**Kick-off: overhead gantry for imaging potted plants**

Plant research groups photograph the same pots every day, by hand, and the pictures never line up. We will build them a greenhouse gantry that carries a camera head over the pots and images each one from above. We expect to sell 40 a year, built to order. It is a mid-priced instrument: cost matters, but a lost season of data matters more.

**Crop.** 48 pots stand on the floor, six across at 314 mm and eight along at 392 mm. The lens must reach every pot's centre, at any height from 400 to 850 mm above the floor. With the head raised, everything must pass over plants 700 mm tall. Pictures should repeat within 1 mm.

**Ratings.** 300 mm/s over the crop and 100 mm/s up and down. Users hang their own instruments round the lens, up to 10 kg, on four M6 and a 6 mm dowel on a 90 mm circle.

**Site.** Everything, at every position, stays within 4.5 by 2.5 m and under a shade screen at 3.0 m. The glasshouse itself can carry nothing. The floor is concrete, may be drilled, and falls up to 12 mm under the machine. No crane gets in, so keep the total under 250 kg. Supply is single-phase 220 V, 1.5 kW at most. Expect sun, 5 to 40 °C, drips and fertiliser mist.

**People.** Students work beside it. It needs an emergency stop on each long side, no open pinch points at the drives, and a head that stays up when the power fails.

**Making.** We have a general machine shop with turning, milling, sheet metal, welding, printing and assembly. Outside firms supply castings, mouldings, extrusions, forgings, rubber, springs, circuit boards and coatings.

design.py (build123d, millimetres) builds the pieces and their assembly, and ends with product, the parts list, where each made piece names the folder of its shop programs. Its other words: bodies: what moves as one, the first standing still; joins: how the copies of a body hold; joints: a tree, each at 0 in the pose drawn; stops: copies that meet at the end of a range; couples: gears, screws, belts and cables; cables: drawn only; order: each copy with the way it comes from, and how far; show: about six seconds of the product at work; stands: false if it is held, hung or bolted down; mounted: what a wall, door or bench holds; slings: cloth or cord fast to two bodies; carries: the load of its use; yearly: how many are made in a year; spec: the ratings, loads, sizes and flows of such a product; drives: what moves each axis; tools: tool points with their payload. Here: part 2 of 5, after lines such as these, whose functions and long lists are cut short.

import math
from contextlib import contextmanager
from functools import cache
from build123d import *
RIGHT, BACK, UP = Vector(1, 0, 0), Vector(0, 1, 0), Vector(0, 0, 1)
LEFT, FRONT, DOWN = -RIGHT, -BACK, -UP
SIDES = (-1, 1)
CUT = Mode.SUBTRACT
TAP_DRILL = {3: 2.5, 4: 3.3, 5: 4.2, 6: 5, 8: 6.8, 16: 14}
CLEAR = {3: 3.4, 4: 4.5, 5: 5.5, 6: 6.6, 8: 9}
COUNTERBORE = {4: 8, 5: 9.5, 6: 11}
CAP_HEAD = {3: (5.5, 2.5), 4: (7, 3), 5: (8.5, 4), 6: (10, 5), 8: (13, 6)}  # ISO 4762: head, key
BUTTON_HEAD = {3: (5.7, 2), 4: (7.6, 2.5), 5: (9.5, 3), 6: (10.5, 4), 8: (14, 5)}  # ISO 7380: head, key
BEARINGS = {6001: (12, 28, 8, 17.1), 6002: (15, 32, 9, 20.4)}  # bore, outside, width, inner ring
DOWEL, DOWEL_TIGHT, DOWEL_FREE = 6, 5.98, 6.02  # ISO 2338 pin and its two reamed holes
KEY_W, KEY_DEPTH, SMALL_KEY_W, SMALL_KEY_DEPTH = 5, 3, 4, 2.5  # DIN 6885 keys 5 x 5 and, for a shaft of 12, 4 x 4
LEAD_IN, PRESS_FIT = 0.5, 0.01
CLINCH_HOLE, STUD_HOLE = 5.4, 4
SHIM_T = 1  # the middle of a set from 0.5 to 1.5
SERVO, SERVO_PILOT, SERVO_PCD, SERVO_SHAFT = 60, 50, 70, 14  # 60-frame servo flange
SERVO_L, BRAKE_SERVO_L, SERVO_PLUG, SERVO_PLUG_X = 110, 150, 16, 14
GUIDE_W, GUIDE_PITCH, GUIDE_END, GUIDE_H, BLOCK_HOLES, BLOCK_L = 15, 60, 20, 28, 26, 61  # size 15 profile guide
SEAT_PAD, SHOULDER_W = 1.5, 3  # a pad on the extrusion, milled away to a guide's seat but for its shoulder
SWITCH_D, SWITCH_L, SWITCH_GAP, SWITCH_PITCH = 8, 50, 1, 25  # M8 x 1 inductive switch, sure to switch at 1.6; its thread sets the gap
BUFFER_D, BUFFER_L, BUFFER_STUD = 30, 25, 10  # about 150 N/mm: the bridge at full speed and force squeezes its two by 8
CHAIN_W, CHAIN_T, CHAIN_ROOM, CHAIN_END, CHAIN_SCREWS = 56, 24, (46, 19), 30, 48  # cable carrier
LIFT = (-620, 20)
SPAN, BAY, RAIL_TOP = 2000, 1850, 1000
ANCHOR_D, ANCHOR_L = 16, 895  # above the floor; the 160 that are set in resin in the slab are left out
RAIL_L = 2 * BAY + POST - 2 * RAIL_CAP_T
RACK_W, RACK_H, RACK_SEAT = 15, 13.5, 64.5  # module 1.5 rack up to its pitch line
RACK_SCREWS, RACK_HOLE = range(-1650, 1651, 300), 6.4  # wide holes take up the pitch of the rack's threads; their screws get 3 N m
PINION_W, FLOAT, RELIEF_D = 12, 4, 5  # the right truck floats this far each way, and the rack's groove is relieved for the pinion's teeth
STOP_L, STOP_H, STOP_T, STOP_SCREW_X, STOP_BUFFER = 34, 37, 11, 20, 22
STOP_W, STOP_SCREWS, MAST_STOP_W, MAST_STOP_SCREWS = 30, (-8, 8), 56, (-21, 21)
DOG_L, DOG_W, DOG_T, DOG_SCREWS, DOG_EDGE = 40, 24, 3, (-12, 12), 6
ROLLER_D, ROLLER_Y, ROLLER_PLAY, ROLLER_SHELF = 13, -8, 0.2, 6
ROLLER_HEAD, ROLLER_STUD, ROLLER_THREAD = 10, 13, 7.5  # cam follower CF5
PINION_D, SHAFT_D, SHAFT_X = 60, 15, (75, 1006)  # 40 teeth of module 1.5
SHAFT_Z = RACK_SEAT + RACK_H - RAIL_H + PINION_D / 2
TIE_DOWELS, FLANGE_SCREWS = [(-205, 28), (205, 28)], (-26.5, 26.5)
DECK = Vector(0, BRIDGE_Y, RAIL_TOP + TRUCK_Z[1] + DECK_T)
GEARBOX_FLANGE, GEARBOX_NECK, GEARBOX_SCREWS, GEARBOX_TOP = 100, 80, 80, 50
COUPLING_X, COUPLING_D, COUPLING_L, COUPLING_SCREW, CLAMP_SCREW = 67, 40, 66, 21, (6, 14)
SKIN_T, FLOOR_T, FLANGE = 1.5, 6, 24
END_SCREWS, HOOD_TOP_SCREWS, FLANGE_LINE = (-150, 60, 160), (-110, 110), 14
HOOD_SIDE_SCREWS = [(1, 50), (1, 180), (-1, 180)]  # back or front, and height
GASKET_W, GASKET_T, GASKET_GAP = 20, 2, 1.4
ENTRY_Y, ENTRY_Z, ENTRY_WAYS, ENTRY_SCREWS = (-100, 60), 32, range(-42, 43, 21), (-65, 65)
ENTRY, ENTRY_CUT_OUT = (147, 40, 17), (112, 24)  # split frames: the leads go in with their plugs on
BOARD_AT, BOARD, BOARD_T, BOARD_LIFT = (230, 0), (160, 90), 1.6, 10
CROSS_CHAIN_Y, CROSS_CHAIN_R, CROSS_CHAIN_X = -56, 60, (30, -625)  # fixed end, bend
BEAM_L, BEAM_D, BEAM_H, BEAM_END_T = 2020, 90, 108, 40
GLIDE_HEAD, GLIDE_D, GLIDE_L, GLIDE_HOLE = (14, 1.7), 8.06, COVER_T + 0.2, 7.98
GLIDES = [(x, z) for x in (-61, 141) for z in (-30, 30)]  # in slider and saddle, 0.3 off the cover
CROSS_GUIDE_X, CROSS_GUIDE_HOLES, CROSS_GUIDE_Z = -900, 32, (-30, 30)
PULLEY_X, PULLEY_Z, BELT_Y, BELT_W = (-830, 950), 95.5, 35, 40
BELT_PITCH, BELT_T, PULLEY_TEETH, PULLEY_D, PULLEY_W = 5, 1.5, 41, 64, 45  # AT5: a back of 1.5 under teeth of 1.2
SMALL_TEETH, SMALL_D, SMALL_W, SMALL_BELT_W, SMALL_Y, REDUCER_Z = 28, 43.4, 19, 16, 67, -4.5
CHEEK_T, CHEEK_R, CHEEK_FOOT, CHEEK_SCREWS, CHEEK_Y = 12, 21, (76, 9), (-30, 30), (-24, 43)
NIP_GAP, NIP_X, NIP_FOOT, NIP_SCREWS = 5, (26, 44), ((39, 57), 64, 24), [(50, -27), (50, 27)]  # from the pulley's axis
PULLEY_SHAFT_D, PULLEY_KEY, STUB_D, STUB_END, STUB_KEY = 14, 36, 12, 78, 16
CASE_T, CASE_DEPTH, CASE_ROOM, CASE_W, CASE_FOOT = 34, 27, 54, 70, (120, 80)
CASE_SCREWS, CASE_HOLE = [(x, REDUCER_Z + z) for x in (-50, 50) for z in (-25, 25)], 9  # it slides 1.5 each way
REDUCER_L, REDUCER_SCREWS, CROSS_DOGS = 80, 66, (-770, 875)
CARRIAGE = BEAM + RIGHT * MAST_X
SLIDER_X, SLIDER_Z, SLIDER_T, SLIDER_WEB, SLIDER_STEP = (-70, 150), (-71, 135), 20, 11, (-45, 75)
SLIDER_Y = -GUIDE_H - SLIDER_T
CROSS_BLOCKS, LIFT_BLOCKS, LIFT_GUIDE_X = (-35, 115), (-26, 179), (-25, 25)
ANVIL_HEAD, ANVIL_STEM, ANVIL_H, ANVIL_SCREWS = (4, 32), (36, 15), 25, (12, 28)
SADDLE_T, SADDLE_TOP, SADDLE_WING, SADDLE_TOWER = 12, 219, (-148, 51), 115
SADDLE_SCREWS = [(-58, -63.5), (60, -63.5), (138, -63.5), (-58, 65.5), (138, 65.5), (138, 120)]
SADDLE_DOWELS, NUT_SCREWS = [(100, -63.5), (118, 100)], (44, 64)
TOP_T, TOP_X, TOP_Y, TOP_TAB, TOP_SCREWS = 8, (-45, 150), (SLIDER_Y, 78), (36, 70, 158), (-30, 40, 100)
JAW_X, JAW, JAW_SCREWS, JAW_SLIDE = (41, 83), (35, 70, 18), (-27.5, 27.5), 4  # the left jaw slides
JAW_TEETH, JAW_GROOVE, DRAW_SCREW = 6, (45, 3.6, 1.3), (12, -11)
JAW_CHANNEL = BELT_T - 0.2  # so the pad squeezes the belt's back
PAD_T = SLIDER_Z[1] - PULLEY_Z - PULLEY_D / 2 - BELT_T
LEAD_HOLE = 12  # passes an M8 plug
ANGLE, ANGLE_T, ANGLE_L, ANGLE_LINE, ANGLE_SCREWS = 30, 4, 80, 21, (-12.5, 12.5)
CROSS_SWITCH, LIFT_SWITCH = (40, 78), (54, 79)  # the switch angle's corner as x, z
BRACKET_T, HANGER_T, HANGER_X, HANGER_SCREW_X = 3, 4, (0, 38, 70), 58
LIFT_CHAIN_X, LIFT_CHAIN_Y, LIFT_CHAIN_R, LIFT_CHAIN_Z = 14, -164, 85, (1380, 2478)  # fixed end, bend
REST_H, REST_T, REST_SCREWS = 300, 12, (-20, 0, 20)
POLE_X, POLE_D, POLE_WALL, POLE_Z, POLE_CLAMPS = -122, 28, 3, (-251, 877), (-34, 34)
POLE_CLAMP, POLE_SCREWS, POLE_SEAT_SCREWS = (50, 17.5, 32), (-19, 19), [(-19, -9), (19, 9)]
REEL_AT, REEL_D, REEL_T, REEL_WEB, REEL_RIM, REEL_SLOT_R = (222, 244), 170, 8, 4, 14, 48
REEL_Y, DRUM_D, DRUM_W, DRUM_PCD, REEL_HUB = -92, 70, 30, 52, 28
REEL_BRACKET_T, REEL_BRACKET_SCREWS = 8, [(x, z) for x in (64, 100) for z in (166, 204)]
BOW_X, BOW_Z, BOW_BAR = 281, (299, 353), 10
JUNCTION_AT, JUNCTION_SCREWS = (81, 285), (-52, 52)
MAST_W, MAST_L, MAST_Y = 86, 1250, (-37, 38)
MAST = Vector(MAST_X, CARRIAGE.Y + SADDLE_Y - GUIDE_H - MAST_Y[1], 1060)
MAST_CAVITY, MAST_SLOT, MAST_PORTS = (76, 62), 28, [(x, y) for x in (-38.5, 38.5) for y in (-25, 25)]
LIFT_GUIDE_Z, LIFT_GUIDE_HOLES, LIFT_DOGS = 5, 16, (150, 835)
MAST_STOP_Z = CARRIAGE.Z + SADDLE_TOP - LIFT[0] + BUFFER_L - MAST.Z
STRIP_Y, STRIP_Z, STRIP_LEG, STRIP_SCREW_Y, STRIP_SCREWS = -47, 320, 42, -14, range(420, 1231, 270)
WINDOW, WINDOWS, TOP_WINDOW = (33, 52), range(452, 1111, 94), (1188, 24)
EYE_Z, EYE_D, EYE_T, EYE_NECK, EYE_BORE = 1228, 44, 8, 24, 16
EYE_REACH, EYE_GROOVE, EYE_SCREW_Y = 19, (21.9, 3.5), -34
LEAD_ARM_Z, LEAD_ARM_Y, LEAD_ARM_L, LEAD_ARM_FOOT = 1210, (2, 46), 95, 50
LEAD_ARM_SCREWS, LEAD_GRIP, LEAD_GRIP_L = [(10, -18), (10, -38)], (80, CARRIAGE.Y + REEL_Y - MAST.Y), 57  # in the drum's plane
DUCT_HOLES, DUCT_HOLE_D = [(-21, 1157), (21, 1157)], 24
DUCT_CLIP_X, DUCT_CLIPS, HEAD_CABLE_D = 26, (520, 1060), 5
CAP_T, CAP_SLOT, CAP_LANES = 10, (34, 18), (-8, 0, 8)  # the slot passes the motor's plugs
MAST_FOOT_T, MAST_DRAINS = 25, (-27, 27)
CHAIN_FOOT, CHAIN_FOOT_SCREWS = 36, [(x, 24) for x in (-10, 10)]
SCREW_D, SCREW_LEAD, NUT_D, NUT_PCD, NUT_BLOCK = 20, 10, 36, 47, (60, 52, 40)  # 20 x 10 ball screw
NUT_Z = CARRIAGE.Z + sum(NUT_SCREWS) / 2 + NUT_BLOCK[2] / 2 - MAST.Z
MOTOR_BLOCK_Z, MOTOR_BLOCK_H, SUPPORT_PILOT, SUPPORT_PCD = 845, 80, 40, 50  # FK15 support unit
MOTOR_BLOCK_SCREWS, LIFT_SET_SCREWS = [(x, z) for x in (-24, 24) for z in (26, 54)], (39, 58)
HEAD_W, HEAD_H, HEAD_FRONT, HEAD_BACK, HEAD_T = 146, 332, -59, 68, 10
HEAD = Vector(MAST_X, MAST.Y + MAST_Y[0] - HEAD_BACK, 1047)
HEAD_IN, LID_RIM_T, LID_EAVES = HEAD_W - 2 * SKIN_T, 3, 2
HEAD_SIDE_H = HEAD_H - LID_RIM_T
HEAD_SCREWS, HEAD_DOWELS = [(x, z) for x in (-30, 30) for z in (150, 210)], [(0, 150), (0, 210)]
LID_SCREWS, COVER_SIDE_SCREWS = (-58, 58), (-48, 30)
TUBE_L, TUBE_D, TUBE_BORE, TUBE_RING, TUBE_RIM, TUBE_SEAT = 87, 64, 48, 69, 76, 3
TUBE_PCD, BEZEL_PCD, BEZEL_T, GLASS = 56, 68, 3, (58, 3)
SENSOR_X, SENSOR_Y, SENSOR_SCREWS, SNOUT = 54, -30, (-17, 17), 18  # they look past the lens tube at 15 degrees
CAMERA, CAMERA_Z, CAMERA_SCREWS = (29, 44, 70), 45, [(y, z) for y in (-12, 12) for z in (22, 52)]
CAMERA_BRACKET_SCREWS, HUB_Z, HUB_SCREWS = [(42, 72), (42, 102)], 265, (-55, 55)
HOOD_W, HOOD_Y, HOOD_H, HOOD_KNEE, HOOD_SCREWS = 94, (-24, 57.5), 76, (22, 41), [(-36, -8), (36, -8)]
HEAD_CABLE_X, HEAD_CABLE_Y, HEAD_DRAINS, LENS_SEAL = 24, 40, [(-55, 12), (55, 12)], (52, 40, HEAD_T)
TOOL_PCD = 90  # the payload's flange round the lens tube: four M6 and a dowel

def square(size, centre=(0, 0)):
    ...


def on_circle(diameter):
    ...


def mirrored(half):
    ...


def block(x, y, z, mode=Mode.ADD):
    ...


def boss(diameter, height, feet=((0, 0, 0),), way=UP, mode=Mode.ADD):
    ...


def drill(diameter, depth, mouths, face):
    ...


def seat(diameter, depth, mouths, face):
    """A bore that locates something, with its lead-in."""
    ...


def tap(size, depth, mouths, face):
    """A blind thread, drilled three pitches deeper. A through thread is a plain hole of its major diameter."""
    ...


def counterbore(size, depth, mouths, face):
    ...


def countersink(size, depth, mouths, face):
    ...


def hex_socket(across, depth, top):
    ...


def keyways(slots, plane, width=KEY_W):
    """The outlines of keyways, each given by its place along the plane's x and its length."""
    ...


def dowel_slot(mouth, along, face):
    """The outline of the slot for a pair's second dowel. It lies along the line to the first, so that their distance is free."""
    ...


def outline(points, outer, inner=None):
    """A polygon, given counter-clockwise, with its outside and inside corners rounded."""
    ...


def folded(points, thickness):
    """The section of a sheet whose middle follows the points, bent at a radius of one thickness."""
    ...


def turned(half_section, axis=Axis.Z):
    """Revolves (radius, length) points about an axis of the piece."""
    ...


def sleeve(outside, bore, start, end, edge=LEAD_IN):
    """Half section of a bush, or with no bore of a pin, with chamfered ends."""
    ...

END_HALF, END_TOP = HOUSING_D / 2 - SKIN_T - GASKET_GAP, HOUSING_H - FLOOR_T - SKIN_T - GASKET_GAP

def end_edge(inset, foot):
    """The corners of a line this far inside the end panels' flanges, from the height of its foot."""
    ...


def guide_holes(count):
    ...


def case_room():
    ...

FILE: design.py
@cache
def make_belt_case():
    """Carries the reducer behind the beam and covers the transfer belt, which is tensioned by pushing it down on its screws."""
    (width, height), top = CASE_FOOT, PULLEY_Z + CASE_W / 2
    low, waist = REDUCER_Z - height / 2, REDUCER_Z + height / 2
    with BuildPart() as case:
        extrude(Plane.XZ * outline(mirrored([(width / 2, low), (width / 2, waist), (CASE_W / 2, waist), (CASE_W / 2, top)]), 6, 8), -CASE_T)
        extrude(case_room(), -CASE_DEPTH, mode=CUT)
        seat(SERVO_PILOT + 0.02, CASE_T - CASE_DEPTH, [(0, CASE_T, REDUCER_Z)], BACK)
        tap(5, 10, [(x, CASE_T, z) for x, z in square(REDUCER_SCREWS, (0, REDUCER_Z))], BACK)
        drill(CASE_HOLE, CASE_T, [(x, 0, z) for x, z in CASE_SCREWS], FRONT)
        drill(CLEAR[5], height / 4, [(0, CASE_DEPTH / 2, low)], DOWN)  # drain
    return case.part


def shim(length, width, screws, size):
    """Its slots are open, so it slides in with the screws only slackened."""
    with BuildPart() as leaf:
        with BuildSketch():
            RectangleRounded(length, width, 1)
            with Locations(*((x, width / 2) for x in screws)):
                SlotCenterToCenter(width, CLEAR[size], rotation=90, mode=CUT)
        extrude(amount=SHIM_T)
    return leaf.part


@cache
def make_cheek_shim():
    """Its thickness makes the cross belt track."""
    return shim(CHEEK_FOOT[0], CHEEK_T, CHEEK_SCREWS, 5)


@cache
def make_nip_guard():
    """Fills the wedges where the belt runs onto a pulley, to less than a finger."""
    (foot_x, foot_w, foot_h), base, reach = NIP_FOOT, BEAM_H / 2 - PULLEY_Z, PULLEY_D / 2 - 3
    with BuildPart() as guard:
        with BuildSketch(Plane.XZ):
            with Locations((NIP_X[0], 0)):
                Rectangle(NIP_X[1] - NIP_X[0], 2 * reach, align=(Align.MIN, Align.CENTER))
            Circle(PULLEY_D / 2 + NIP_GAP, mode=CUT)
        extrude(amount=PULLEY_W / 2, both=True)
        block(foot_x, (-foot_w / 2, foot_w / 2), (base, base + foot_h))
        block(foot_x, (-BELT_W / 2 - 2, BELT_W / 2 + 2), (base, -reach), CUT)
        drill(CLEAR[5], foot_h, [(x, y, base) for x, y in NIP_SCREWS], DOWN)
    return guard.part


def pulley_keyway():
    return keyways([(0, PULLEY_KEY)], Plane((0, 0, PULLEY_SHAFT_D / 2), x_dir=BACK, z_dir=UP))


def stub_keyway():
    return keyways([(SMALL_Y, STUB_KEY)], Plane((0, 0, STUB_D / 2), x_dir=BACK, z_dir=UP), SMALL_KEY_W)


JOURNAL_R, JOURNAL_END = (BEARINGS[6001][0] + PRESS_FIT) / 2, CHEEK_Y[1] + BEARINGS[6001][2]


def pulley_shaft(rear_end):
    """rear_end: the half section behind the rear journal's shoulder."""
    (front, back), middle = CHEEK_Y, (PULLEY_SHAFT_D - 0.02) / 2
    start = front - BEARINGS[6001][2]
    with BuildPart() as shaft:
        turned([(0, start), (JOURNAL_R - LEAD_IN, start), (JOURNAL_R, start + LEAD_IN), (JOURNAL_R, front), (middle, front), (middle, back), (JOURNAL_R, back), *rear_end], Axis.Y)
        extrude(pulley_keyway(), -KEY_DEPTH, mode=CUT)
    return shaft.part


@cache
def make_pulley_shaft():
    return pulley_shaft([(JOURNAL_R, JOURNAL_END - LEAD_IN), (JOURNAL_R - LEAD_IN, JOURNAL_END), (0, JOURNAL_END)])


@cache
def make_drive_shaft():
    """The transfer pulley overhangs on its stub, so that the endless belt slips on from behind."""
    stub = (STUB_D - 0.02) / 2
    with BuildPart() as shaft:
        add(pulley_shaft([(JOURNAL_R, JOURNAL_END), (stub, JOURNAL_END + 1), (stub, STUB_END - LEAD_IN), (stub - LEAD_IN, STUB_END), (0, STUB_END)]))
        extrude(stub_keyway(), -SMALL_KEY_DEPTH, mode=CUT)
    return shaft.part


# ---- Carriage
def block_screws(centres):
    return [point for centre in centres for point in square(BLOCK_HOLES, centre)]


CROSS_BLOCK_SCREWS = block_screws([(x, z) for x in CROSS_BLOCKS for z in CROSS_GUIDE_Z])
LIFT_BLOCK_SCREWS = block_screws([(x, z) for x in LIFT_GUIDE_X for z in LIFT_BLOCKS])


@cache
def make_slider():
    """Rides on the cross guides and reaches round the beam's cover, above and below."""
    (left, right), (low, top), (step_x, step_z) = SLIDER_X, SLIDER_Z, SLIDER_STEP
    web = -GUIDE_H - SLIDER_WEB
    with BuildPart() as slider:
        shape = outline([(left, low), (right, low), (right, top), (step_x, top), (step_x, step_z), (left, step_z)], 2, 8)
        extrude(Plane.XZ.offset(GUIDE_H) * shape, SLIDER_T)
        block(SLIDER_X, (SLIDER_Y, web), (-BEAM_H / 2 - 2, BEAM_H / 2 + 2), CUT)
        counterbore(4, SLIDER_WEB, [(x, web, z) for x, z in CROSS_BLOCK_SCREWS], FRONT)
        counterbore(5, SLIDER_WEB, [(end - side * x, web, 0) for side, end in zip(SIDES, SLIDER_X) for x in ANVIL_SCREWS], FRONT)
        drill(GLIDE_HOLE, SLIDER_WEB, [(x, web, z) for x, z in GLIDES], FRONT)
        drill(6, SLIDER_T, [(x, SLIDER_Y, z) for x, z in SADDLE_SCREWS], FRONT)
        drill(DOWEL_TIGHT, SLIDER_T, [(x, SLIDER_Y, z) for x, z in SADDLE_DOWELS], FRONT)
        drill(4, SLIDER_T, [(CROSS_SWITCH[0] + x, SLIDER_Y, CROSS_SWITCH[1] + ANGLE_LINE) for x in ANGLE_SCREWS], FRONT)
        tap(6, 14, [(x, SLIDER_Y + SLIDER_T / 2, top) for x in TOP_SCREWS], UP)
    return slider.part


@cache
def make_saddle():
    (left, right), (low, top), (step_x, step_z), (wing_x, wing_z) = SLIDER_X, SLIDER_Z, SLIDER_STEP, SADDLE_WING
    shape = outline([(left, low), (right, low), (right, top), (SADDLE_TOWER, top), (SADDLE_TOWER, SADDLE_TOP), (step_x, SADDLE_TOP), (step_x, step_z),
                     (left, step_z), (left, wing_z), (wing_x, wing_z), (wing_x, -wing_z), (left, -wing_z)], 3, 6)
    with BuildPart() as saddle:
        extrude(Plane.XZ.offset(-SLIDER_Y) * shape, SADDLE_T)
        counterbore(4, SADDLE_T, [(x, SLIDER_Y, z) for x, z in LIFT_BLOCK_SCREWS], BACK)
        counterbore(6, SADDLE_T, [(0, SLIDER_Y, z) for z in NUT_SCREWS], BACK)
        counterbore(5, SADDLE_T, [(POLE_X + x, SLIDER_Y, clamp + z) for x, z in POLE_SEAT_SCREWS for clamp in POLE_CLAMPS], BACK)
        counterbore(5, SADDLE_T, [(0, SLIDER_Y, end - side * z) for side, end in zip(SIDES, (low, SADDLE_TOP)) for z in ANVIL_SCREWS], BACK)
        for diameter, points in ((CLEAR[6], SADDLE_SCREWS), (DOWEL_FREE, SADDLE_DOWELS), (6, REEL_BRACKET_SCREWS), (GLIDE_HOLE, GLIDES),
                                 (4, [(LIFT_SWITCH[0] + ANGLE_LINE, LIFT_SWITCH[1] + z) for z in ANGLE_SCREWS])):
            drill(diameter, SADDLE_T, [(x, SLIDER_Y, z) for x, z in points], BACK)
    return saddle.part


@cache
def make_anvil():
    """Its stem lies between two guide blocks, and its head and the plate's edge together take a buffer's whole face."""
    (thick, head), (length, stem) = ANVIL_HEAD, ANVIL_STEM
    half = [(0, -head / 2), (thick, -head / 2), (thick, -stem / 2), (length, -stem / 2)]
    with BuildPart() as anvil:
        extrude(outline(half + [(x, -y) for x, y in reversed(half)], 1, 4.5), ANVIL_H)
        tap(5, 12, [(x, 0, 0) for x in ANVIL_SCREWS], DOWN)
    return anvil.part


REST_Y = LIFT_CHAIN_Y + (CHAIN_T + REST_T) / 2 - CARRIAGE.Y
HANGER_Y = CROSS_CHAIN_Y - CARRIAGE.Y
HANGER_H = CARRIAGE.Z + SLIDER_Z[1] - DECK.Z - CHAIN_T - 2 * CROSS_CHAIN_R
HANGER_SCREWS = (-16, 16)
LEAD_HOLES = [(CROSS_SWITCH[0] + k * SWITCH_PITCH, ANGLE_LINE - GUIDE_H - 2.5) for k in (-1, 0, 1)]


@cache
def make_top_plate():
    (left, right), (front, back), (tab_left, tab_right, tab_y) = TOP_X, TOP_Y, TOP_TAB
    with BuildPart() as plate:
        extrude(outline([(left, front), (right, front), (right, back), (tab_right, back), (tab_right, tab_y), (tab_left, tab_y), (tab_left, back), (left, back)], 3, 8), TOP_T)
        drill(CLEAR[6], TOP_T, [(x, SLIDER_Y + SLIDER_T / 2, TOP_T) for x in TOP_SCREWS], UP)
        with BuildSketch():
            with Locations(*((JAW_X[0], BELT_Y + y) for y in JAW_SCREWS)):
                SlotCenterToCenter(2 * JAW_SLIDE, TOP_T)
        extrude(amount=TOP_T, mode=CUT)
        drill(CLEAR[6], TOP_T, [(JAW_X[1], BELT_Y + y, TOP_T) for y in JAW_SCREWS], UP)
        drill(LEAD_HOLE, TOP_T, [(x, y, TOP_T) for x, y in LEAD_HOLES], UP)
        countersink(6, TOP_T, [(LIFT_CHAIN_X + x, REST_Y, 0) for x in REST_SCREWS], DOWN)
        drill(5, TOP_T, [(HANGER_SCREW_X, HANGER_Y + y, TOP_T) for y in HANGER_SCREWS], UP)
    return plate.part


@cache
def make_belt_pad():
    with BuildPart() as pad:
        with BuildSketch():
            RectangleRounded(*JAW[:2], 2)
        extrude(amount=PAD_T)
        drill(CLEAR[6], PAD_T, [(0, y, PAD_T) for y in JAW_SCREWS], UP)
    return pad.part


def jaw_channel():
    with BuildSketch() as channel:
        RectangleRounded(JAW[0] + 20, BELT_W + 1, 8)
    return channel.sketch


def jaw_grooves():
    with BuildSketch() as grooves:
        with GridLocations(BELT_PITCH, 0, JAW_TEETH, 1):
            SlotOverall(*JAW_GROOVE[:2], rotation=90)
    return grooves.sketch


@cache
def make_belt_jaw():
    """Holds one end of the cross belt by its teeth. Two jaws face each other, and a screw from each draws them together to tension the belt."""
    (length, width, height), (y, z) = JAW, DRAW_SCREW
    with BuildPart() as jaw:
        with BuildSketch():
            RectangleRounded(length, width, 2)
        extrude(amount=-height)
        extrude(jaw_channel(), -JAW_CHANNEL, mode=CUT)
        extrude(jaw_grooves(), -JAW_CHANNEL - JAW_GROOVE[2], mode=CUT)
        drill(6, height, [(0, screw, 0) for screw in JAW_SCREWS], UP)
        counterbore(5, length, [(-length / 2, y, z)], LEFT)
        tap(5, 20, [(length / 2, -y, z)], RIGHT)
    return jaw.part


@cache
def make_switch_angle():
    with BuildPart() as angle:
        with BuildSketch(Plane.YZ):
            Polygon((0, 0), (ANGLE, 0), (ANGLE, ANGLE_T), (ANGLE_T, ANGLE_T), (ANGLE_T, ANGLE), (0, ANGLE), align=None)
        extrude(amount=ANGLE_L / 2, both=True)
        drill(SWITCH_D, ANGLE_T, [(k * SWITCH_PITCH, ANGLE_LINE, 0) for k in (-1, 0, 1)], DOWN)
        drill(CLEAR[4], ANGLE_T, [(x, 0, ANGLE_LINE) for x in ANGLE_SCREWS], FRONT)
    return angle.part


@cache
def make_chain_hanger():
    (toe, web, tip), mid = HANGER_X, HANGER_T / 2
    with BuildPart() as hanger:
        section = folded([(toe, mid - HANGER_H), (web, mid - HANGER_H), (web, -mid), (tip, -mid)], HANGER_T)
        extrude(Plane.XZ * section, CHAIN_W / 2 + 3, both=True)
        drill(CLEAR[5], HANGER_T, [(HANGER_SCREW_X, y, 0) for y in HANGER_SCREWS], UP)
        drill(CLEAR[4], HANGER_T, [(toe + CHAIN_END / 2, side * CHAIN_SCREWS / 2, -HANGER_H) for side in SIDES], DOWN)
    return hanger.part


REST_CHAIN_Z = LIFT_CHAIN_Z[0] + CHAIN_END / 2 - CARRIAGE.Z - SLIDER_Z[1] - TOP_T
FOOT_CHAIN_Z = 5 + CHAIN_END / 2


@cache
def make_chain_rest():
    """The standing run of the lift chain leans on it."""
    with BuildPart() as rest:
        with BuildSketch(Plane.XZ):
            RectangleRounded(CHAIN_W + 4, REST_H, 2, align=(Align.CENTER, Align.MIN))
        extrude(amount=REST_T / 2, both=True)
        tap(6, 14, [(x, 0, 0) for x in REST_SCREWS], DOWN)
        drill(CLEAR[4], REST_T, [(side * CHAIN_SCREWS / 2, REST_T / 2, REST_CHAIN_Z) for side in SIDES], BACK)
    return rest.part


@cache
def make_chain_foot():
    mid = BRACKET_T / 2
    with BuildPart() as foot:
        extrude(Plane.YZ * folded([(mid, FOOT_CHAIN_Z + 12), (mid, mid), (CHAIN_FOOT, mid)], BRACKET_T), CHAIN_W / 2 + 2, both=True)
        drill(CLEAR[5], BRACKET_T, [(x, y, 0) for x, y in CHAIN_FOOT_SCREWS], DOWN)
        drill(CLEAR[4], BRACKET_T, [(side * CHAIN_SCREWS / 2, 0, FOOT_CHAIN_Z) for side in SIDES], FRONT)
    return foot.part


@cache
def make_sensor_pole():
    low, top = POLE_Z
    with BuildPart() as pole:
        with BuildSketch(Plane.XY.offset(low)):
            Circle(POLE_D / 2)
            Circle(POLE_D / 2 - POLE_WALL, mode=CUT)
        extrude(amount=top - low)
        drill(LEAD_HOLE, 6, [(POLE_D / 2, 0, 0)], RIGHT)
        drill(CLEAR[4], 4, [(0, POLE_D / 2, z) for z in (low + 12, top - 12)], BACK)
    return pole.part


def clamp_half():
    width, depth, height = POLE_CLAMP
    with BuildPart() as half:
        with BuildSketch() as plan:
            with Locations((0, 0.5)):
                RectangleRounded(width, depth, 1, align=(Align.CENTER, Align.MIN))
            Circle(POLE_D / 2, mode=CUT)
        extrude(plan.sketch, height / 2, both=True)
    return half.part


@cache
def make_pole_seat():
    with BuildPart() as pole_seat:
        add(clamp_half())
        drill(5, POLE_CLAMP[1], [(x, POLE_CLAMP[1] + 0.5, z) for x, z in [(x, 0) for x in POLE_SCREWS] + POLE_SEAT_SCREWS], BACK)
    return pole_seat.part


@cache
def make_pole_cap():
    with BuildPart() as cap:
        add(clamp_half())
        drill(CLEAR[5], POLE_CLAMP[1], [(x, POLE_CLAMP[1] + 0.5, 0) for x in POLE_SCREWS], BACK)
    return cap.part


@cache
def make_reel_bracket():
    (x, z), (low, top) = REEL_AT, BOW_Z
    left, right, foot, bow = 50, 114, 152, (top - low) / 2
    with BuildPart() as bracket:
        with BuildSketch(Plane.XZ):
            add(outline([(left, foot), (right, foot), (right, low - 14), (x - 45, low - 14), (x - 24, z - 24), (x + 24, z - 24),
                         (x + 24, low), (BOW_X - bow, low), (BOW_X - bow, top), (left, top)], 0))
            with Locations((BOW_X - bow, low + bow)):
                Circle(bow)
            add(outline([(right, low + 7), (x - 30, low + 7), (x + 14, top - BOW_BAR - 14), (x + 14, top - BOW_BAR), (right, top - BOW_BAR)], 5), mode=CUT)
        extrude(amount=-REEL_BRACKET_T)
        drill(20.5, REEL_BRACKET_T, [(x, 0, z)], FRONT)
        drill(CLEAR[6], REEL_BRACKET_T, [(u, 0, v) for u, v in REEL_BRACKET_SCREWS], FRONT)
        drill(4, REEL_BRACKET_T, [(JUNCTION_AT[0], 0, JUNCTION_AT[1] + v) for v in JUNCTION_SCREWS], FRONT)
    return bracket.part


@cache
def make_reel_disc():
    with BuildPart() as disc:
        boss(REEL_D, REEL_T)
        drill(REEL_D - 2 * REEL_RIM, REEL_T - REEL_WEB, [(0, 0, REEL_T)], UP)
        with BuildSketch():
            Circle(REEL_HUB / 2 + 1)
            with PolarLocations(REEL_SLOT_R, 4, start_angle=45):
                SlotOverall(34, 14, rotation=90)
        extrude(amount=REEL_WEB, mode=CUT)
        drill(CLEAR[4], REEL_WEB, [(x, y, REEL_WEB) for x, y in on_circle(DRUM_PCD)], UP)
    return disc.part


# ---- Mast
def mast_section():
    (front, back), (wide, deep), outer = MAST_Y, MAST_CAVITY, MAST_W / 2
    half = [(outer, front), (outer, back), (MAST_SLOT / 2, back), (MAST_SLOT / 2, deep / 2), (34, deep / 2), (34, 20), (wide / 2, 20),
            (wide / 2, -20), (34, -20), (34, -deep / 2)]
    with BuildSketch() as section:
        add(outline(mirrored(half), 1, 0.8))
        with Locations(*((x + side * SHOULDER_W / 2, back + SEAT_PAD / 2) for side, x in zip(SIDES, LIFT_GUIDE_X))):
            Rectangle(GUIDE_W + SHOULDER_W, SEAT_PAD)
        with Locations(*MAST_PORTS):
            Circle(TAP_DRILL[5] / 2, mode=CUT)
    return section.sketch


LIFT_DOG_Y = MAST_Y[1] - 4
MAST_DOWELS = [(x, MAST_Y[0], HEAD.Z - MAST.Z + z) for x, z in HEAD_DOWELS]


def mast_dowel_slot():
    return dowel_slot(MAST_DOWELS[1], UP, FRONT)


@cache
def make_mast():
    (front, back), outer, head = MAST_Y, MAST_W / 2, HEAD.Z - MAST.Z
    wall, lip = -front - MAST_CAVITY[1] / 2, back - MAST_CAVITY[1] / 2
    with BuildPart() as mast:
        extrude(mast_section(), MAST_L)
        for x in LIFT_GUIDE_X:
            block((x - GUIDE_W / 2, x + GUIDE_W / 2), (back, back + SEAT_PAD), (0, MAST_L), CUT)
        drill(4, lip, [(x, back, LIFT_GUIDE_Z + z) for x in LIFT_GUIDE_X for z in guide_holes(LIFT_GUIDE_HOLES)], BACK)
        drill(5, lip, [(x, back, MAST_STOP_Z + STOP_SCREW_X) for x in MAST_STOP_SCREWS], BACK)
        drill(CLEAR[6], wall, [(x, front, MOTOR_BLOCK_Z + z) for x, z in MOTOR_BLOCK_SCREWS], FRONT)
        drill(6, wall, [(x, front, head + z) for x, z in HEAD_SCREWS], FRONT)
        drill(DOWEL_FREE, wall, [MAST_DOWELS[0]], FRONT)
        extrude(mast_dowel_slot(), -wall, mode=CUT)
        drill(DUCT_HOLE_D, wall, [(x, front, z) for x, z in DUCT_HOLES], FRONT)
        drill(4, wall, [(side * DUCT_CLIP_X, front, z) for side in SIDES for z in DUCT_CLIPS], FRONT)
        drill(EYE_NECK, wall, [(0, front, EYE_Z)], FRONT)
        drill(3, MAST_L - EYE_Z, [(0, EYE_SCREW_Y, MAST_L)], UP)
        drill(4, 5, [(outer, y, LEAD_ARM_Z + z) for y, z in LEAD_ARM_SCREWS], RIGHT)
        tap(4, 7, [(outer, LIFT_DOG_Y, dog + z) for dog in LIFT_DOGS for z in DOG_SCREWS], RIGHT)
        for side in SIDES:
            drill(4, 5, [(side * outer, STRIP_SCREW_Y, z) for z in STRIP_SCREWS], RIGHT * side)
        for z, face in ((0, DOWN), (MAST_L, UP)):
            drill(5, 14, [(x, y, z) for x, y in MAST_PORTS], face)
    return mast.part


@cache
def make_face_strip():
    """Covers the mast's front, with the head's cables behind it."""
    edge, mid = (MAST_W + SKIN_T) / 2, STRIP_Y + SKIN_T / 2
    with BuildPart() as strip:
        section = folded([(-edge, STRIP_Y + STRIP_LEG), (-edge, mid), (edge, mid), (edge, STRIP_Y + STRIP_LEG)], SKIN_T)
        extrude(Plane.XY.offset(STRIP_Z) * section, MAST_L - STRIP_Z, dir=UP)
        with BuildSketch(Plane.XZ.offset(-STRIP_Y)):
            with Locations(*((0, z) for z in WINDOWS)):
                RectangleRounded(*WINDOW, 1.5)
            with Locations((0, TOP_WINDOW[0])):
                RectangleRounded(WINDOW[0], TOP_WINDOW[1], 1.5)
            with Locations((0, STRIP_Z)):
                RectangleRounded(2 * HEAD_CABLE_X + 14, 132, 4)
        extrude(amount=-SKIN_T, mode=CUT)
        drill(EYE_NECK + 0.5, SKIN_T, [(0, STRIP_Y, EYE_Z)], FRONT)
        for side in SIDES:
            drill(CLEAR[4], SKIN_T, [(side * (MAST_W / 2 + SKIN_T), STRIP_SCREW_Y, z) for z in STRIP_SCREWS], RIGHT * side)
    return strip.part


@cache
def make_cable_eye():
    """A set screw from the mast's top runs into its groove."""
    neck, bore, (groove, width), screw = EYE_NECK / 2 - 0.05, EYE_BORE / 2, EYE_GROOVE, STRIP_Y - EYE_SCREW_Y
    with BuildPart() as eye:
        turned([(bore, -EYE_REACH), (neck - LEAD_IN, -EYE_REACH), (neck, LEAD_IN - EYE_REACH), (neck, screw - width / 2), (groove / 2, screw - width / 2),
                (groove / 2, screw + width / 2), (neck, screw + width / 2), (neck, 0), (EYE_D / 2, 0), (EYE_D / 2, EYE_T - 3), (EYE_D / 2 - 3, EYE_T),
                (bore + LEAD_IN, EYE_T), (bore, EYE_T - LEAD_IN)])
    return eye.part


@cache
def make_cable_arm():
    """Takes the reel's pull off the cable, above the drum and clear of the mast."""
    (front, back), mid = LEAD_ARM_Y, BRACKET_T / 2
    with BuildPart() as arm:
        extrude(Plane.XZ.offset(-back) * folded([(mid, -LEAD_ARM_FOOT), (mid, -mid), (LEAD_ARM_L, -mid)], BRACKET_T), back - front, dir=FRONT)
        drill(CLEAR[4], BRACKET_T, [(0, y, z) for y, z in LEAD_ARM_SCREWS], LEFT)
        drill(12.3, BRACKET_T, [(*LEAD_GRIP, 0)], UP)
    return arm.part


CHAIN_DROP_Y = LIFT_CHAIN_Y - 2 * LIFT_CHAIN_R - MAST.Y


@cache
def make_mast_cap():
    with BuildPart() as cap:
        with BuildSketch():
            with Locations((0, (STRIP_Y + MAST_Y[1]) / 2)):
                RectangleRounded(MAST_W + 2 * SKIN_T, MAST_Y[1] - STRIP_Y, 3)
            with Locations((LIFT_CHAIN_X, CHAIN_DROP_Y)):
                SlotOverall(*CAP_SLOT, mode=CUT)
        extrude(amount=CAP_T)
        counterbore(5, CAP_T, [(x, y, CAP_T) for x, y in MAST_PORTS], UP)
        drill(5, CAP_T, [(LIFT_CHAIN_X + x, CHAIN_DROP_Y + CHAIN_T / 2 + y, CAP_T) for x, y in CHAIN_FOOT_SCREWS], UP)
    return cap.part


FOOT_BUFFER_Y, FOOT_STEP = MAST_Y[1] + STOP_BUFFER, MAST.Z + LIFT[1] + BUFFER_L - CARRIAGE.Z - SLIDER_Z[0]

@cache
def make_mast_foot():
    """Holds the ball screw's floating bearing, and on its tongue the buffer that ends the upward stroke. It drains beside and under the bearing."""
    (front, back), (_, outside, width, _), tongue = MAST_Y, BEARINGS[6002], BUFFER_D / 2 + 1
    with BuildPart() as foot:
        plan = outline(mirrored([(MAST_W / 2, front), (MAST_W / 2, back), (tongue, back), (tongue, FOOT_BUFFER_Y + tongue)]), 2, 8)
        extrude(plan, -MAST_FOOT_T)
        block((-MAST_W / 2, MAST_W / 2), (back, FOOT_BUFFER_Y + tongue), (-FOOT_STEP, 0), CUT)
        seat(outside + 0.02, width + 1, [(0, 0, 0)], UP)
        drill(outside - 8, MAST_FOOT_T, [(0, 0, 0)], UP)
        drill(CLEAR[8], MAST_FOOT_T, [(x, 0, 0) for x in MAST_DRAINS], UP)
        drill(CLEAR[5], MAST_FOOT_T, [(x, y, 0) for x, y in MAST_PORTS], UP)
        drill(8, MAST_FOOT_T, [(0, FOOT_BUFFER_Y, 0)], UP)
    return foot.part


@cache
def make_motor_block():
    """Lines the lift motor up with the ball screw's support unit."""
    front = -MAST_CAVITY[1] / 2
    with BuildPart() as motor_block:
        with BuildSketch():
            with Locations((0, front)):
                RectangleRounded(64, SERVO + 1, 2, align=(Align.CENTER, Align.MIN))
        extrude(amount=MOTOR_BLOCK_H)
        seat(SUPPORT_PILOT + 0.02, MOTOR_BLOCK_H, [(0, 0, 0)], DOWN)
        seat(SERVO_PILOT + 0.02, 4, [(0, 0, MOTOR_BLOCK_H)], UP)
        tap(5, 12, [(x, y, MOTOR_BLOCK_H) for x, y in on_circle(SERVO_PCD)], UP)
        tap(5, 12, [(x, y, 0) for x, y in on_circle(SUPPORT_PCD)], DOWN)
        tap(6, 12, [(x, front, z) for x, z in MOTOR_BLOCK_SCREWS], FRONT)
        drill(9, 12, [(0, SERVO / 2, z) for z in LIFT_SET_SCREWS], BACK)
    return motor_block.part


@cache
def make_nut_block():
    (width, depth, height), neck = NUT_BLOCK, MAST_Y[1] + GUIDE_H - SHIM_T
    with BuildPart() as nut_block:
        plan = outline(mirrored([(width / 2, -depth / 2), (width / 2, depth / 2), (MAST_SLOT / 2 - 2, depth / 2), (MAST_SLOT / 2 - 2, neck)]), 2, 7.5)
        extrude(plan, -height)
        seat(NUT_D + 0.02, height, [(0, 0, 0)], UP)
        tap(6, 16, [(x, y, 0) for x, y in on_circle(NUT_PCD)], UP)
        tap(6, 17, [(0, neck, CARRIAGE.Z + z - MAST.Z - NUT_Z) for z in NUT_SCREWS], BACK)
    return nut_block.part


@cache
def make_nut_shim():
    """Between nut block and saddle: its thickness lines the nut up with the screw."""
    return shim(NUT_BLOCK[2], MAST_SLOT - 4, [z - sum(NUT_SCREWS) / 2 for z in NUT_SCREWS], 6)


# ---- Head
HEAD_WALL, LID_LINES = HEAD_BACK - HEAD_T, (HEAD_T / 2, HEAD_SIDE_H - HEAD_T / 2)


@cache
def make_head_back():
    with BuildPart() as back:
        with BuildSketch(Plane.XZ.offset(-HEAD_BACK)):
            RectangleRounded(HEAD_IN - 0.4, HEAD_SIDE_H, 1, align=(Align.CENTER, Align.MIN))
        extrude(amount=HEAD_T)
        for diameter, points in ((CLEAR[6], HEAD_SCREWS), (DOWEL_TIGHT, HEAD_DOWELS), (4, CAMERA_BRACKET_SCREWS + [(x, HUB_Z) for x in HUB_SCREWS]),
                                 (CLEAR[5], [(x, z) for x in LID_SCREWS for z in LID_LINES])):
            drill(diameter, HEAD_T, [(x, HEAD_WALL, z) for x, z in points], FRONT)
    return back.part


def head_lid():
    with BuildPart() as lid:
        with BuildSketch():
            with Locations((0, HEAD_WALL)):
                RectangleRounded(HEAD_IN, HEAD_WALL - HEAD_FRONT - SKIN_T, 2, align=(Align.CENTER, Align.MAX))
        extrude(amount=HEAD_T)
        tap(5, 12, [(x, HEAD_WALL, HEAD_T / 2) for x in LID_SCREWS], BACK)
        for side in SIDES:
            tap(4, 8, [(side * HEAD_IN / 2, y, HEAD_T / 2) for y in COVER_SIDE_SCREWS], RIGHT * side)
    return lid.part


@cache
def make_head_floor():
    with BuildPart() as floor:
        add(head_lid())
        seat(TUBE_D + 0.1, TUBE_SEAT, [(0, 0, 0)], DOWN)
        drill(TUBE_BORE, HEAD_T, [(0, 0, 0)], DOWN)
        drill(SNOUT + 0.5, HEAD_T, [(side * SENSOR_X, SENSOR_Y, 0) for side in SIDES], DOWN)
        drill(CLEAR[3], HEAD_T, [(x, y, 0) for x, y in on_circle(TUBE_PCD) + [(side * SENSOR_X, SENSOR_Y + y) for side in SIDES for y in SENSOR_SCREWS]], DOWN)
        drill(CLEAR[6], HEAD_T, [(x, y, 0) for x, y in HEAD_DRAINS], DOWN)
        drill(6, HEAD_T, [(x, y, 0) for x, y in on_circle(TOOL_PCD)], DOWN)
        drill(DOWEL_FREE, HEAD_T, [(0, -TOOL_PCD / 2, 0)], DOWN)
    return floor.part


@cache
def make_head_top():
    """Its rim roofs the seams of cover and back. The cables enter through two glands."""
    with BuildPart() as top:
        add(head_lid())
        with BuildSketch(Plane.XY.offset(HEAD_T)):
            with Locations((0, HEAD_BACK)):
                RectangleRounded(HEAD_W + 2 * LID_EAVES, HEAD_BACK - HEAD_FRONT + LID_EAVES, 3, align=(Align.CENTER, Align.MAX))
        extrude(amount=LID_RIM_T)
        drill(16, HEAD_T + LID_RIM_T, [(side * HEAD_CABLE_X, HEAD_CABLE_Y, 0) for side in SIDES], DOWN)
        drill(CLEAR[4], HEAD_T + LID_RIM_T, [(x, y, 0) for x, y in HOOD_SCREWS], DOWN)
    return top.part


@cache
def make_head_cover():
    edge, mid = (HEAD_W - SKIN_T) / 2, HEAD_FRONT + SKIN_T / 2
    with BuildPart() as cover:
        extrude(folded([(-edge, HEAD_BACK), (-edge, mid), (edge, mid), (edge, HEAD_BACK)], SKIN_T), HEAD_SIDE_H, dir=UP)
        for side in SIDES:
            drill(CLEAR[4], SKIN_T, [(side * HEAD_W / 2, y, z) for y in COVER_SIDE_SCREWS for z in LID_LINES], RIGHT * side)
    return cover.part


@cache
def make_cable_hood():
    """Roofs the cables between the mast's duct and the head."""
    (front, back), (crown, knee), wall = HOOD_Y, HOOD_KNEE, 3
    with BuildPart() as hood:
        with BuildSketch(Plane.YZ):
            Polygon((front, 0), (back, 0), (back, HOOD_H), (crown, HOOD_H), (front, knee), align=None)
        extrude(amount=HOOD_W / 2, both=True)
        with BuildSketch(Plane.YZ):
            Polygon((front + wall, 0), (back, 0), (back, HOOD_H - wall), (crown + 1, HOOD_H - wall), (front + wall, knee - 1.5), align=None)
        extrude(amount=HOOD_W / 2 - wall, both=True, mode=CUT)
        for x, y in HOOD_SCREWS:
            block((x - math.copysign(8, x), math.copysign(HOOD_W / 2 - wall, x)), (front + wall, y + 8), (0, 14))
        drill(5, 10, [(x, y, 0) for x, y in HOOD_SCREWS], DOWN)
    return hood.part


@cache
def make_camera_bracket():
    side, mid = CAMERA[0] / 2, BRACKET_T / 2
    with BuildPart() as bracket:
        section = folded([(side + mid, -CAMERA[1] / 2), (side + mid, HEAD_WALL - mid), (54, HEAD_WALL - mid)], BRACKET_T)
        extrude(Plane.XY.offset(CAMERA_Z + 12) * section, 56, dir=UP)
        drill(CLEAR[3], BRACKET_T, [(side, y, CAMERA_Z + z) for y, z in CAMERA_SCREWS], LEFT)
        drill(CLEAR[4], BRACKET_T, [(x, HEAD_WALL, z) for x, z in CAMERA_BRACKET_SCREWS], BACK)
    return bracket.part


TUBE_BANDS = (10, 30, 52)  # from its lower end: top of the rim, and the ring's two edges
O_RING, O_RING_CORD, O_RING_SQUEEZE = 50, 2, 0.4


@cache
def make_lens_tube():
    (rim, ring_low, ring_top), (glass, thick) = TUBE_BANDS, GLASS
    neck, gland, gland_top = TUBE_D / 2, O_RING / 2 + O_RING_CORD + 0.3, thick + O_RING_CORD - O_RING_SQUEEZE
    with BuildPart() as tube:
        turned([(glass / 2 + 0.2, 0), (TUBE_RIM / 2, 0), (TUBE_RIM / 2, rim), (neck, rim), (neck, ring_low), (TUBE_RING / 2, ring_low), (TUBE_RING / 2, ring_top),
                (neck, ring_top), (neck, TUBE_L - LEAD_IN), (neck - LEAD_IN, TUBE_L), (TUBE_BORE / 2, TUBE_L), (TUBE_BORE / 2, gland_top), (gland, gland_top),
                (gland, thick + 0.3), (glass / 2 + 0.2, thick + 0.3)])
        tap(3, 8, [(x, y, TUBE_L) for x, y in on_circle(TUBE_PCD)], UP)
        tap(3, 6, [(x, y, 0) for x, y in on_circle(BEZEL_PCD)], DOWN)
    return tube.part


@cache
def make_bezel():
    with BuildPart() as bezel:
        with BuildSketch():
            Circle(TUBE_RIM / 2)
            Circle(TUBE_BORE / 2 + 1, mode=CUT)
        extrude(amount=-BEZEL_T)
        countersink(3, BEZEL_T, [(x, y, -BEZEL_T) for x, y in on_circle(BEZEL_PCD)], DOWN)
    return bezel.part


# ---- Standard parts
def hexagon(across, start, end):
    with BuildSketch() as flats:
        RegularPolygon(across / 2, 6, major_radius=False)
    extrude(Plane.XY.offset(start) * flats.sketch, end - start)


def shank(size, length):
    return [(0, -length), (0.4 * size, -length), (size / 2, 0.1 * size - length)]


@cache
def make_cap_screw(size, length):
    head, key = CAP_HEAD[size]
    with BuildPart() as screw:
        turned(shank(size, length) + [(size / 2, 0), (head / 2, 0), (head / 2, 0.9 * size), (0.45 * head, size), (0, size)])
        hex_socket(key, 0.55 * size, size)
    return screw.part


@cache
def make_button_screw(size, length):
    head, key = BUTTON_HEAD[size]
    with BuildPart() as screw:
        turned(shank(size, length) + [(size / 2, 0), (head / 2, 0), (head / 2, 0.08 * size), (0.44 * head, 0.28 * size), (0.64 * key, 0.55 * size), (0, 0.55 * size)])
        hex_socket(key, 0.35 * size, 0.55 * size)
    return screw.part


@cache
def make_countersunk_screw(size, length):
    with BuildPart() as screw:
        turned(shank(size, length) + [(size / 2, -0.62 * size), (1.12 * size, 0), (0, 0)])
        hex_socket(BUTTON_HEAD[size][1], 0.44 * size, 0)
    return screw.part


@cache
def make_set_screw(size, length):
    with BuildPart() as screw:
        turned(shank(size, length) + [(size / 2, 0), (0, 0)])
        hex_socket(size / 2, 0.45 * size, 0)
    return screw.part


@cache
def make_nut(size, across, height):
    with BuildPart() as nut:
        hexagon(across, 0, height)
        drill(size, height, [(0, 0, 0)], DOWN)
    return nut.part


@cache
def make_ring(outside, bore, height):
    with BuildPart() as ring:
        boss(outside, height)
        drill(bore, height, [(0, 0, 0)], DOWN)
    return ring.part


@cache
def make_bearing_ring(number, inner):
    bore, outside, width, split = BEARINGS[number]
    with BuildPart() as ring:
        turned(sleeve(split, bore, 0, width, 0.1) if inner else sleeve(outside, split + 0.6, 0, width, 0.3))
    return ring.part


@cache
def make_dowel(length):
    with BuildPart() as dowel:
        turned(sleeve(DOWEL, 0, 0, length, 0.6))
    return dowel.part


@cache
def make_key(length, width=KEY_W):
    with BuildPart() as key:
        with BuildSketch():
            SlotOverall(length - 0.1, width)
        extrude(amount=width)
    return key.part


@cache
def make_clinch_nut():
    with BuildPart() as nut:
        turned([(2, -0.9), (CLINCH_HOLE / 2, -0.9), (CLINCH_HOLE / 2, 0), (3.95, 0), (3.95, 2), (2, 2)])
    return nut.part


@cache
def make_earth_stud():
    with BuildPart() as stud:
        turned([(0, 0), (2, 0), (2, 7.5), (1.5, 8), (0, 8)])
    return stud.part


@cache
def make_insert():
    with BuildPart() as insert:
        turned([(2, -6), (2.5, -6), (2.5, 0), (2, 0)])
    return insert.part


@cache
def make_gland():
    with BuildPart() as gland:
        turned([(4.6, -8), (8, -8), (8, 0), (7.6, 0), (7.6, 5.5), (10.6, 5.5), (10.6, 19), (7.6, 25), (4.6, 25)])
        hexagon(19, 0, 3.5)
        drill(9.2, 4, [(0, 0, 0)], DOWN)
    return gland.part


@cache
def make_spiral_gland():
    with BuildPart() as gland:
        turned([(0, -9), (6, -9), (6, 0), (5.8, 0), (5.8, 5.5), (8.4, 5.5), (8.4, 18), (6, 22), (4, LEAD_GRIP_L), (0, LEAD_GRIP_L)])
        hexagon(15, 0, 3.5)
        drill(HEAD_CABLE_D, LEAD_GRIP_L + 9, [(0, 0, LEAD_GRIP_L)], UP)
    return gland.part


@cache
def make_entry_frame():
    length, width, thick = ENTRY
    with BuildPart() as frame:
        with BuildSketch():
            RectangleRounded(length, width, 4)
        extrude(amount=thick)
        drill(7.5, thick, [(x, 0, 0) for x in ENTRY_WAYS], DOWN)
        drill(CLEAR[4], thick, [(x, 0, 0) for x in ENTRY_SCREWS], DOWN)
    return frame.part


@cache
def make_hood_gasket():
    """Drawn as thick as it comes; the hood squeezes it by 30 percent."""
    with BuildPart() as gasket:
        extrude(Plane.YZ * folded(end_edge(-GASKET_T / 2, 0), GASKET_T), GASKET_W / 2, both=True)
        drill(CLEAR[4], GASKET_T, [(0, y, END_TOP) for y in HOOD_TOP_SCREWS], DOWN)
        for side, z in HOOD_SIDE_SCREWS:
            drill(CLEAR[4], GASKET_T, [(0, side * END_HALF, z)], FRONT * side)
    return gasket.part


@cache
def make_anchor_rod():
    with BuildPart() as rod:
        turned(sleeve(ANCHOR_D, 0, 0, ANCHOR_L, 1))
    return rod.part


@cache
def make_grommet(hole, wall):
    with BuildPart() as grommet:
        r = hole / 2
        turned([(0.7 * r, -1), (r, -1), (1.08 * r, 0), (r, 0), (r, wall), (r + 2, wall), (r + 2, wall + 2), (0.7 * r, wall + 2)])
    return grommet.part


@cache
def make_oval_grommet():
    length, width = CAP_SLOT
    with BuildPart() as grommet:
        for more, start, height in ((2, 0, CAP_T), (5, CAP_T, 2)):
            with BuildSketch(Plane.XY.offset(start)):
                SlotOverall(length + more, width + more)
            extrude(amount=height)
        drill(6, CAP_T + 2, [(x, 0, 0) for x in CAP_LANES], DOWN)
    return grommet.part


def clip_loop(bore):
    """The middle of a P-clip's loop, from its screw."""
    return Vector(0, -bore / 2 - 6.5, bore / 2 + 1)


@cache
def make_clip(bore):
    _, y, z = clip_loop(bore)
    with BuildPart() as clip:
        block((-5, 5), (y, 4), (0, 2))
        boss(bore + 2, 10, [(-5, y, z)], RIGHT)
        drill(bore, 10, [(5, y, z)], RIGHT)
        drill(CLEAR[4], 2, [(0, 0, 0)], DOWN)
    return clip.part


@cache
def make_o_ring():
    with BuildPart() as ring:
        Torus((O_RING + O_RING_CORD) / 2, O_RING_CORD / 2)
    return ring.part


@cache
def make_window():
    with BuildPart() as glass:
        boss(*GLASS)
    return glass.part


@cache
def make_buffer():
    with BuildPart() as buffer:
        turned(shank(8, BUFFER_STUD) + [(4, 0), (BUFFER_D / 2, 0), (BUFFER_D / 2 - 1, BUFFER_L), (0, BUFFER_L)])
    return buffer.part


@cache
def make_board_spacer():
    with BuildPart() as spacer:
        hexagon(5.5, 0, BOARD_LIFT)
        boss(3, 5, way=DOWN)
        drill(3, 7, [(0, 0, BOARD_LIFT)], UP)
    return spacer.part


# ---- Bought drives and guides. Servos and reducers: the flange lies on z = 0, the shaft points to -z.
def keyed_bore(diameter, length, start=0):
    """A hub's bore along z, with its keyway toward +y."""
    drill(diameter, length, [(0, 0, start)], DOWN)
    width, depth = (KEY_W, 2.3) if diameter > 12 else (SMALL_KEY_W, 1.8)
    block((-width / 2, width / 2), (0, diameter / 2 + depth), (start, start + length), CUT)


@cache
def make_servo_stator(length):
    with BuildPart() as stator:
        with BuildSketch():
            RectangleRounded(SERVO, SERVO, 2)
        extrude(amount=length)
        with BuildSketch(Plane.XY.offset(8)):
            with Locations(*square(SERVO)):
                RectangleRounded(22, 22, 4)
        extrude(amount=length, mode=CUT)
        boss(SERVO_PILOT, 3, way=DOWN)
        boss(SERVO_PLUG, 18, [(side * SERVO_PLUG_X, 0, length) for side in SIDES])
        drill(CLEAR[5], 8, [(x, y, 0) for x, y in on_circle(SERVO_PCD)], DOWN)
        drill(SERVO_SHAFT + 0.06, 90, [(0, 0, -3)], DOWN)
        drill(31, 50.2, [(0, 0, 19.9)], DOWN)
    return stator.part


@cache
def make_servo_rotor():
    with BuildPart() as rotor:
        turned(sleeve(SERVO_SHAFT, 0, -30, 85))
        boss(30, 50, [(0, 0, 20)])
        block((-KEY_W / 2, KEY_W / 2), (0, SERVO_SHAFT / 2 + 2), (-28, -10))
    return rotor.part


def motor_seat(top):
    """A reducer's input face, with the room for its input sleeve."""
    drill(SERVO_PILOT + 0.04, 4, [(0, 0, top)], UP)
    drill(26.1, 38.1, [(0, 0, top)], UP)
    drill(5, 12, [(x, y, top) for x, y in on_circle(SERVO_PCD)], UP)


@cache
def make_gearbox_case():
    """Right-angle gearbox; its origin lies on the output axis."""
    deck = DECK.Z - RAIL_TOP - SHAFT_Z
    with BuildPart() as case:
        Box(62, 62, 62)
        fillet(case.edges().filter_by(Axis.X), 5)
        boss(58, deck)
        with BuildSketch(Plane.XY.offset(deck)):
            RectangleRounded(GEARBOX_FLANGE, GEARBOX_FLANGE, 5)
        extrude(amount=-12)
        boss(GEARBOX_NECK, GEARBOX_TOP, [(0, 0, deck)])
        Box(36, 50, 50, mode=CUT)
        motor_seat(deck + GEARBOX_TOP)
        drill(12.06, deck + GEARBOX_TOP, [(0, 0, 0)], DOWN)
        drill(SHAFT_D + 0.06, 62, [(31, 0, 0)], RIGHT)
        drill(6, 12, [(x, y, deck) for x, y in square(GEARBOX_SCREWS)], UP)
    return case.part


@cache
def make_gearbox_input():
    top = DECK.Z - RAIL_TOP - SHAFT_Z + GEARBOX_TOP
    with BuildPart() as pinion:
        turned([(0, 15), (7.2, 15), (10.7, 22), (10.7, 24.9), (6, 24.9), (6, top - 38), (13, top - 38), (13, top - 5), (0, top - 5)])
        keyed_bore(SERVO_SHAFT, 25, top - 30)
    return pinion.part


@cache
def make_gearbox_output():
    """Along z here, with a key at each end."""
    end = COUPLING_X - 8
    with BuildPart() as shaft:
        r = SHAFT_D / 2
        turned([(0, -end), (r, -end), (r, -17.9), (22, -17.9), (22, -11), (15, -7.5), (r, -7.5), (r, 14), (10, 14), (10, 17.9), (r, 17.9), (r, end), (0, end)])
        for side in SIDES:
            block((-KEY_W / 2, KEY_W / 2), (0, r + 2), (side * (end - 3), side * (end - 23)))
    return shaft.part


@cache
def make_reducer_case():
    with BuildPart() as case:
        boss(SERVO, REDUCER_L)
        for size, start, height in ((80, 0, 8), (SERVO, REDUCER_L - 16, 16)):
            with BuildSketch(Plane.XY.offset(start)):
                RectangleRounded(size, size, 2)
            extrude(amount=height)
        boss(SERVO_PILOT, 3, way=DOWN)
        motor_seat(REDUCER_L)
        drill(PULLEY_SHAFT_D + 0.06, REDUCER_L, [(0, 0, -3)], DOWN)
        drill(46, 16.2, [(0, 0, 19.9)], DOWN)
        drill(CLEAR[5], 8, [(x, y, 0) for x, y in square(REDUCER_SCREWS)], DOWN)
    return case.part


@cache
def make_reducer_input():
    with BuildPart() as sun:
        turned([(0, 27), (5, 27), (5, REDUCER_L - 38), (13, REDUCER_L - 38), (13, REDUCER_L - 5), (0, REDUCER_L - 5)])
        keyed_bore(SERVO_SHAFT, 25, REDUCER_L - 30)
    return sun.part


@cache
def make_reducer_output():
    with BuildPart() as carrier:
        r = PULLEY_SHAFT_D / 2
        turned([(0, -33), (r, -33), (r, 20), (22, 20), (22, 36), (5.3, 36), (5.3, 26), (0, 26)])
        block((-KEY_W / 2, KEY_W / 2), (0, r + 2), (-30, -14))
    return carrier.part


def jaw_coupling(outside, length, keyed):
    """Along z from its middle; the groove marks the spider between its two hubs. keyed: the bore and the set screw's place of each keyed hub."""
    with BuildPart() as coupling:
        r, h = outside / 2, length / 2
        turned([(0, -h), (r, -h), (r, -2), (r - 1.5, -2), (r - 1.5, 2), (r, 2), (r, h), (0, h)])
        for (bore, screw), start in zip(keyed, (-h, 1.5)):
            keyed_bore(bore, h - 1.5, start)
            drill(5, r - 5, [(0, r, screw)], BACK)
    return coupling.part


@cache
def make_lift_coupling():
    return jaw_coupling(30, 35, [(12, -9.5), (SERVO_SHAFT, 9.5)])


@cache
def make_shaft_coupling():
    """Keyed to the gearbox; its slit hub grips the cross shaft at any angle."""
    r, h, (seat_x, y) = COUPLING_D / 2, COUPLING_L / 2, CLAMP_SCREW
    with BuildPart() as coupling:
        add(jaw_coupling(COUPLING_D, COUPLING_L, [(SHAFT_D, -COUPLING_SCREW)]))
        drill(SHAFT_D, h - 1.5, [(0, 0, h)], UP)
        block((-1, 1), (0, r), (2, h), CUT)
        drill(COUNTERBORE[6], r - seat_x, [(r, y, COUPLING_SCREW)], RIGHT)
        drill(CLEAR[6], r, [(r, y, COUPLING_SCREW)], RIGHT)
        drill(6, r, [(-r, y, COUPLING_SCREW)], LEFT)
    return coupling.part


@cache
def make_rack():  # two stock lengths, butted over the middle post, drawn as one up to the pitch line
    with BuildPart() as rack:
        block((-RACK_W / 2, RACK_W / 2), (-RAIL_L / 2, RAIL_L / 2), (0, RACK_H))
        drill(5, 10, [(0, y, 0) for y in RACK_SCREWS], DOWN)
    return rack.part


PINION_L, PINION_HUB, PINION_SCREW = 28, 32, 9


@cache
def make_pinion():  # drawn to its pitch circle
    with BuildPart() as pinion:
        boss(PINION_HUB, PINION_L)
        boss(PINION_D - 0.2, PINION_W, [(0, 0, PINION_L - PINION_W)])
        keyed_bore(SHAFT_D, PINION_L)
        drill(5, 10, [(0, PINION_HUB / 2, PINION_SCREW)], BACK)
    return pinion.part


@cache
def make_flange_bearing_housing():
    with BuildPart() as housing:
        with BuildSketch():
            add(outline([(-44, 0), (0, -20), (44, 0), (0, 20)], 6))
        extrude(amount=6)
        boss(36, 13)
        drill(24.06, 13, [(0, 0, 0)], DOWN)
        drill(28.06, 6.2, [(0, 0, 3.4)], DOWN)
        drill(CLEAR[6], 6, [(x, 0, 0) for x in FLANGE_SCREWS], DOWN)
    return housing.part


@cache
def make_flange_bearing_ring():
    with BuildPart() as ring:
        boss(24, 20, [(0, 0, 1)])
        boss(28, 6, [(0, 0, 3.5)])
        drill(SHAFT_D, 21, [(0, 0, 0)], DOWN)
        drill(4, 6, [(0, 12, 17)], BACK)
    return ring.part


@cache
def make_roller_stud():
    with BuildPart() as stud:
        turned([(0, -ROLLER_HEAD), (5, -ROLLER_HEAD), (5, -9.6), (3, -9.6), (3, -0.5), (5, -0.5), (5, 0), (2.5, 0), (2.5, ROLLER_STUD), (0, ROLLER_STUD)])
        hex_socket(3, 3, 3 - ROLLER_HEAD)
    return stud.part


@cache
def make_guide_roller():
    with BuildPart() as roller:
        turned(sleeve(ROLLER_D, 6.04, -9.55, -0.55, 0.3))
    return roller.part


def guide_section(play):
    r = GUIDE_W / 2 + play
    return outline(mirrored([(r, 0), (r, 6.5), (r - 1.5, 8), (r - 1.5, 10 - play), (r, 11.5 - play), (r, 15 + play)]), 0)


@cache
def make_guide(holes):
    with BuildPart() as guide:
        extrude(Plane.YZ * guide_section(0), 2 * GUIDE_END + (holes - 1) * GUIDE_PITCH)
        drill(CLEAR[4], 15, [(x, 0, 15) for x in guide_holes(holes)], UP)
        drill(7.5, 5.3, [(x, 0, 15) for x in guide_holes(holes)], UP)
    return guide.part


@cache
def make_guide_block():
    with BuildPart() as guide_block:
        block((-20, 20), (-17, 17), (4.3, GUIDE_H))
        block((-BLOCK_L / 2, BLOCK_L / 2), (-16.5, 16.5), (4.3, GUIDE_H - 1))
        extrude(Plane.YZ * guide_section(0.03), BLOCK_L, both=True, mode=CUT)
        drill(4, 7, [(x, y, GUIDE_H) for x, y in square(BLOCK_HOLES)], UP)
    return guide_block.part
